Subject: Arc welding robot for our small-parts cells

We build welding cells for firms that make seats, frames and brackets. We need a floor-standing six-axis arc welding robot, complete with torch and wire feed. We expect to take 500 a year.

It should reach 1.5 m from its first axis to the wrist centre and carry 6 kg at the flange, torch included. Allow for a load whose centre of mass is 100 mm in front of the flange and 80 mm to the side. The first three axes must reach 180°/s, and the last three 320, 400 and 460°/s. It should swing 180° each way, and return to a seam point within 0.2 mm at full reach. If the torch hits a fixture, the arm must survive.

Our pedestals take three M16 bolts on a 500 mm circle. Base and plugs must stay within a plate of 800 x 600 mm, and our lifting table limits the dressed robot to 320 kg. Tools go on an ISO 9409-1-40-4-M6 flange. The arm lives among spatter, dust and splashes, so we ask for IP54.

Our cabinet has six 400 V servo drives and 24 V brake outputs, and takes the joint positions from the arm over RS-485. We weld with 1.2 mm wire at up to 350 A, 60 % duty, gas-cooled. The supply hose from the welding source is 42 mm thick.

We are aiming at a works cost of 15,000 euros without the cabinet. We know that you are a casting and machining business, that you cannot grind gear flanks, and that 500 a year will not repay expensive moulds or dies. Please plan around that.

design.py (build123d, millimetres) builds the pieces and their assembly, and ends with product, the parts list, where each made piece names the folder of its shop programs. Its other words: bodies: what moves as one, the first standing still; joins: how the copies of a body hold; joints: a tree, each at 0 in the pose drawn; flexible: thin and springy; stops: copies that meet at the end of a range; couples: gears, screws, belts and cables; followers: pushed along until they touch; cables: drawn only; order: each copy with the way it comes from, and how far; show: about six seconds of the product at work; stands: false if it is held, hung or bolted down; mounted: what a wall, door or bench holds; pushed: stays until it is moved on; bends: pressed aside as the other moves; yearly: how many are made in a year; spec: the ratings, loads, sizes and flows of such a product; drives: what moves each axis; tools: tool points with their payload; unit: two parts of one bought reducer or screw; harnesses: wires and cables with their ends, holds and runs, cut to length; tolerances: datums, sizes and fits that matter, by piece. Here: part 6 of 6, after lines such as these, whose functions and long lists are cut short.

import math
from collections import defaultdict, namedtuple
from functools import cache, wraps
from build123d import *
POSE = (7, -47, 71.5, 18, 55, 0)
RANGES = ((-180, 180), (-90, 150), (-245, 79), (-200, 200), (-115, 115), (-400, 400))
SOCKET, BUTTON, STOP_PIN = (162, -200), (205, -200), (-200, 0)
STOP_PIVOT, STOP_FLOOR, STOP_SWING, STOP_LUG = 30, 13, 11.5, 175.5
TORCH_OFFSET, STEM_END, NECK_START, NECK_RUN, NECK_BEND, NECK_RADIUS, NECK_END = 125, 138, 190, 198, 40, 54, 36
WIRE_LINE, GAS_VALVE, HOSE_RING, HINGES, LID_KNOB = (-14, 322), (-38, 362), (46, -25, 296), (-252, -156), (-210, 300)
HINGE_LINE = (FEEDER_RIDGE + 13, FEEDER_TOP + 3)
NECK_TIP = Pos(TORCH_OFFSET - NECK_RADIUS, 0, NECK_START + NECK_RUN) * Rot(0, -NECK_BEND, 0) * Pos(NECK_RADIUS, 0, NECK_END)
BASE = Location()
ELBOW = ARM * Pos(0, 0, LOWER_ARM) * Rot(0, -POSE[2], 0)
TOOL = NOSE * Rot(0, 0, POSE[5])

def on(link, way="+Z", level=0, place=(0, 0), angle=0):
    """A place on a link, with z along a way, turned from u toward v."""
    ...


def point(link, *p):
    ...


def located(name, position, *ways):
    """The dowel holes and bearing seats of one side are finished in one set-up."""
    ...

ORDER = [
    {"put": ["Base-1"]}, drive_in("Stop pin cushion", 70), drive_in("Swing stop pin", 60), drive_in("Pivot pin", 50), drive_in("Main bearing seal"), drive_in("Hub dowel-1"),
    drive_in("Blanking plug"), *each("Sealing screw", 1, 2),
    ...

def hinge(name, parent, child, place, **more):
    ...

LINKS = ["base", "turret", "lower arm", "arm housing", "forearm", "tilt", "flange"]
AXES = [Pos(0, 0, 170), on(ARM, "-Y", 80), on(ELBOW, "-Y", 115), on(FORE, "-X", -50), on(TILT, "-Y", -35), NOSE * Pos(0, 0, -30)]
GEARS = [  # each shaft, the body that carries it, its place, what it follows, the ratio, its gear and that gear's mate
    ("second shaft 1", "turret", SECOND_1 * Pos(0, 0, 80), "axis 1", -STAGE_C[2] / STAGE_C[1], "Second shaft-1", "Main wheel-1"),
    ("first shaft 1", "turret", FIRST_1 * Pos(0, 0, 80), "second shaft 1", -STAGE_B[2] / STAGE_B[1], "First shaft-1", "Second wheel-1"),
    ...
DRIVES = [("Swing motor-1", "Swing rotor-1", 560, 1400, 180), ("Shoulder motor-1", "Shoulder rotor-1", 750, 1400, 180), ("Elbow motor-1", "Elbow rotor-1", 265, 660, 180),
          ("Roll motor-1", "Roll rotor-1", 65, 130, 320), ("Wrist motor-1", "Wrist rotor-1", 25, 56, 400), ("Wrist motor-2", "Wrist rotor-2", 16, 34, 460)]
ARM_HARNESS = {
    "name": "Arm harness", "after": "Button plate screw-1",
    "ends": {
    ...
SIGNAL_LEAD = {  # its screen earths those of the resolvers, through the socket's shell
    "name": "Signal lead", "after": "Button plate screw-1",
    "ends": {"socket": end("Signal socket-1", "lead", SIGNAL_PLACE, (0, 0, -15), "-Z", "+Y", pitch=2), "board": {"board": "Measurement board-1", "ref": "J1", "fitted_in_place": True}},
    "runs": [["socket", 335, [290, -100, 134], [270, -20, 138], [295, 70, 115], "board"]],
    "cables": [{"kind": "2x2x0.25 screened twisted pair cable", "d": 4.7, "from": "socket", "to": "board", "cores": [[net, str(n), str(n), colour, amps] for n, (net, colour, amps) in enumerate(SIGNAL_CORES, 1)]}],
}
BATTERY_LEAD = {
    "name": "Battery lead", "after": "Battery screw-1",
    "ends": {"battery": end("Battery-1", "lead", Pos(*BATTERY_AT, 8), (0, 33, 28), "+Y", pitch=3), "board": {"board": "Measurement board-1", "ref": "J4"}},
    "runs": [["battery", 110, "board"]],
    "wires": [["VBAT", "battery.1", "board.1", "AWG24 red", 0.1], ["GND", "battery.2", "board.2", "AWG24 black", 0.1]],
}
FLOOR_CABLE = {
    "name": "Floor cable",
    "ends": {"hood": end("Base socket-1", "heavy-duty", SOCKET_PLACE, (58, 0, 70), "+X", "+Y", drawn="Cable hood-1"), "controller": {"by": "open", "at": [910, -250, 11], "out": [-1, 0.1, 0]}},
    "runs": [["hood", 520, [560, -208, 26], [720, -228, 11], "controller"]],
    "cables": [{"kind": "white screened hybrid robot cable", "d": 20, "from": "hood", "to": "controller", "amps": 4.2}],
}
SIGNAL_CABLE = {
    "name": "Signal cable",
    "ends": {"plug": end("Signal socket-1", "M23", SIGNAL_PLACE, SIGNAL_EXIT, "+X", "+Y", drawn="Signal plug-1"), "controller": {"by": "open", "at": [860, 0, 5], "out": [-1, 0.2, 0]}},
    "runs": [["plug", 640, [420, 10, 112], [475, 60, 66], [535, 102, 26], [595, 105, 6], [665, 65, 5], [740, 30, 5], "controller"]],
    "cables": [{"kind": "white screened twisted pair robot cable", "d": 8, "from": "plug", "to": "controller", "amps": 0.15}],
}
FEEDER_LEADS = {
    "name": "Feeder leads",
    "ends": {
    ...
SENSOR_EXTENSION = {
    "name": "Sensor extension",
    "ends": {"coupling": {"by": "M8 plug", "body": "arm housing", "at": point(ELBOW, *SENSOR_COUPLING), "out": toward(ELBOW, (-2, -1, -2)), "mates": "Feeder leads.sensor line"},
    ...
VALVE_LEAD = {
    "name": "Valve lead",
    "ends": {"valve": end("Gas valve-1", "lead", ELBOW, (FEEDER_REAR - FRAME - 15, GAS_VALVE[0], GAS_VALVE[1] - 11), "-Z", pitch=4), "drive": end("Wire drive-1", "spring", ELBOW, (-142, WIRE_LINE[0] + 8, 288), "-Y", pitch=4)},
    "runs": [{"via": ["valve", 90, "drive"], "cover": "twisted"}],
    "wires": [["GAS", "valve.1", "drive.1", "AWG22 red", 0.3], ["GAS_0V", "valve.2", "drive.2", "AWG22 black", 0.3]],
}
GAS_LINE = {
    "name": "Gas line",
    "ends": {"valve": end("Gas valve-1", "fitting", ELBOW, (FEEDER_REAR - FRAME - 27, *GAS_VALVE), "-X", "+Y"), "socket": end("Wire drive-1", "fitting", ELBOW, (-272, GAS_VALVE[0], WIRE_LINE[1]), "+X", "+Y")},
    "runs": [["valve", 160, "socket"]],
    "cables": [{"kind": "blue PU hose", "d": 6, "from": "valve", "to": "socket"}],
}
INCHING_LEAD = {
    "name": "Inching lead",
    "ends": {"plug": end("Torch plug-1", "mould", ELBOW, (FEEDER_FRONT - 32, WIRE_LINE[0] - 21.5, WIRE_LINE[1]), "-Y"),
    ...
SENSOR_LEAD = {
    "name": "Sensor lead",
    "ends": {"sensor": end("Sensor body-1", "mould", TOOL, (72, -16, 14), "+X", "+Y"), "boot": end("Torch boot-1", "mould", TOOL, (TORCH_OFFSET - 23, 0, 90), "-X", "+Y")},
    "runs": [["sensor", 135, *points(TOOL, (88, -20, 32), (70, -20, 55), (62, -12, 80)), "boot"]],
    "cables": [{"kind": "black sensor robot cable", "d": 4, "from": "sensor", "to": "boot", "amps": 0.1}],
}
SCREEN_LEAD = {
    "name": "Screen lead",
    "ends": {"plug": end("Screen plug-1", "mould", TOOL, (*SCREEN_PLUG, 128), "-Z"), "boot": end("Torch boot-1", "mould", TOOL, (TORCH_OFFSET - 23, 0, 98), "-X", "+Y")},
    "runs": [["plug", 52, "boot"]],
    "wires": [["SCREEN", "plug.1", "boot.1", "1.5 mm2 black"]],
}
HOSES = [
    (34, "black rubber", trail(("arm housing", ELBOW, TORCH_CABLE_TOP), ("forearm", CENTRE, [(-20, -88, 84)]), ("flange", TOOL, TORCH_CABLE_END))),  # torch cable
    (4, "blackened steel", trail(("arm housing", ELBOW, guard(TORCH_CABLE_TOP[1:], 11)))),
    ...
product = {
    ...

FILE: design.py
    # Each range is that axis's own; the controller bars the combinations in which arm, feeder or torch would meet turret, base or floor
    "joints": [*(hinge(f"axis {k + 1}", LINKS[k], LINKS[k + 1], AXES[k], range=[end - POSE[k] for end in RANGES[k]]) for k in range(6)),
               *(hinge(name, body, name, place) for name, body, place, *_ in GEARS),
               hinge("lid", "arm housing", "lid", on(ELBOW, "-X", HINGES[0], HINGE_LINE), range=[0, 120], holds_by=["Lid magnet-1", "Strike washer-1"]),
               hinge("stop pin", "base", "stop pin", on(BASE, "+X", STOP_PIN[0], (0, STOP_PIVOT)), range=[-STOP_SWING, STOP_SWING], holds_by=["Stop pin cushion-1", "Swing stop pin-1"])],
    "followers": [{"joint": "stop pin", "between": ["Swing stop pin-1", "Gear pan-1"], "pushed": True}],
    "stops": [{"joint": "stop pin", "at": at, "between": ["Swing stop pin-1", "Base-1"]} for at in (-STOP_SWING, STOP_SWING)],
    "bends": [["Stop pin cushion-1", "Swing stop pin-1"]],
    # The wrist is a differential: the cross shaft turns with axis 5 as well as with the tool shaft, and motor 6 makes up for it; a couple names one drive only
    "couples": [{"follows": name, "drive": drive, "ratio": ratio, "between": pair, **({"unit": True} if "reducer" in pair[1] or drive == "centre gear" else {})} for name, _, _, drive, ratio, *pair in GEARS],
    "drives": [{"joint": f"axis {k + 1}", "by": [stator, shaft], "rated": rated, "peak": peak, "speed": speed, "brake": True, **({"with": "axis 5"} if k == 5 else {})}
               for k, (stator, shaft, rated, peak, speed) in enumerate(DRIVES)],
    "tools": [{"on": "Tool flange-1", "at": point(TOOL, 0, 0, 0), "payload_kg": 6}],
    "harnesses": [ARM_HARNESS, SIGNAL_LEAD, BATTERY_LEAD, FLOOR_CABLE, SIGNAL_CABLE, FEEDER_LEADS, SENSOR_EXTENSION, VALVE_LEAD, GAS_LINE, INCHING_LEAD, SENSOR_LEAD, SCREEN_LEAD],
    "cables": [{"d": d, "finish": finish, "through": through} for d, finish, through in HOSES],
    "order": ORDER,
    "show": [{"move": {f"axis {k}": angle for k, angle in enumerate(pose, 1)}, "seconds": seconds, "steady": welding} for pose, seconds, welding in (
        ((0, 15, -65, -18, 45, 0), 1, False), ((-29, 44, -22, -12, -70, 8), 1.2, False), ((-15, 36, -13, -16, -73, 3), 0.8, True), ((1, 36, -13, -20, -73, -3), 0.8, True),
        ((15, 44, -22, -24, -70, -8), 0.8, True), ((20, 15, -50, -18, 0, -45), 0.8, False), ((0, 0, 0, 0, 0, 0), 1, False))],
    "stands": False,
    "mounted": ["Base-1"],
    "tolerances": {name: {"features": located(name, *sides)} for name, *sides in (
        ("Turret", 0.08, "-Z", "+Y", "-Y"), ("Gear pan", 0.05, "+Z"), ("Gear cover", 0.06, "-Y", "+Y"), ("Arm housing", 0.04, "-X"), ("Front cover", 0.04, "+X"),
        ("Forearm root", 0.02, "-X"), ("Motor plate", 0.02, "-X"), ("Forearm", 0.02, "+X"))},
    "spec": {"grams": 262000,
             "ip": 54,  # of the arm; the feeder's case only keeps fingers and spatter out
             "volts": 400, "watts": 600, "mates": [["Tool flange-1", "PCD 40"], ["Base-1", "PCD 500"]],
             "flows": [{"of": "shielding gas", "bar": 0.1, "in": point(TOOL, TORCH_OFFSET + 3.1, 0, 152), "out": point(TOOL * NECK_TIP, 6.5, 0, 68), "bore": 2}]},
}
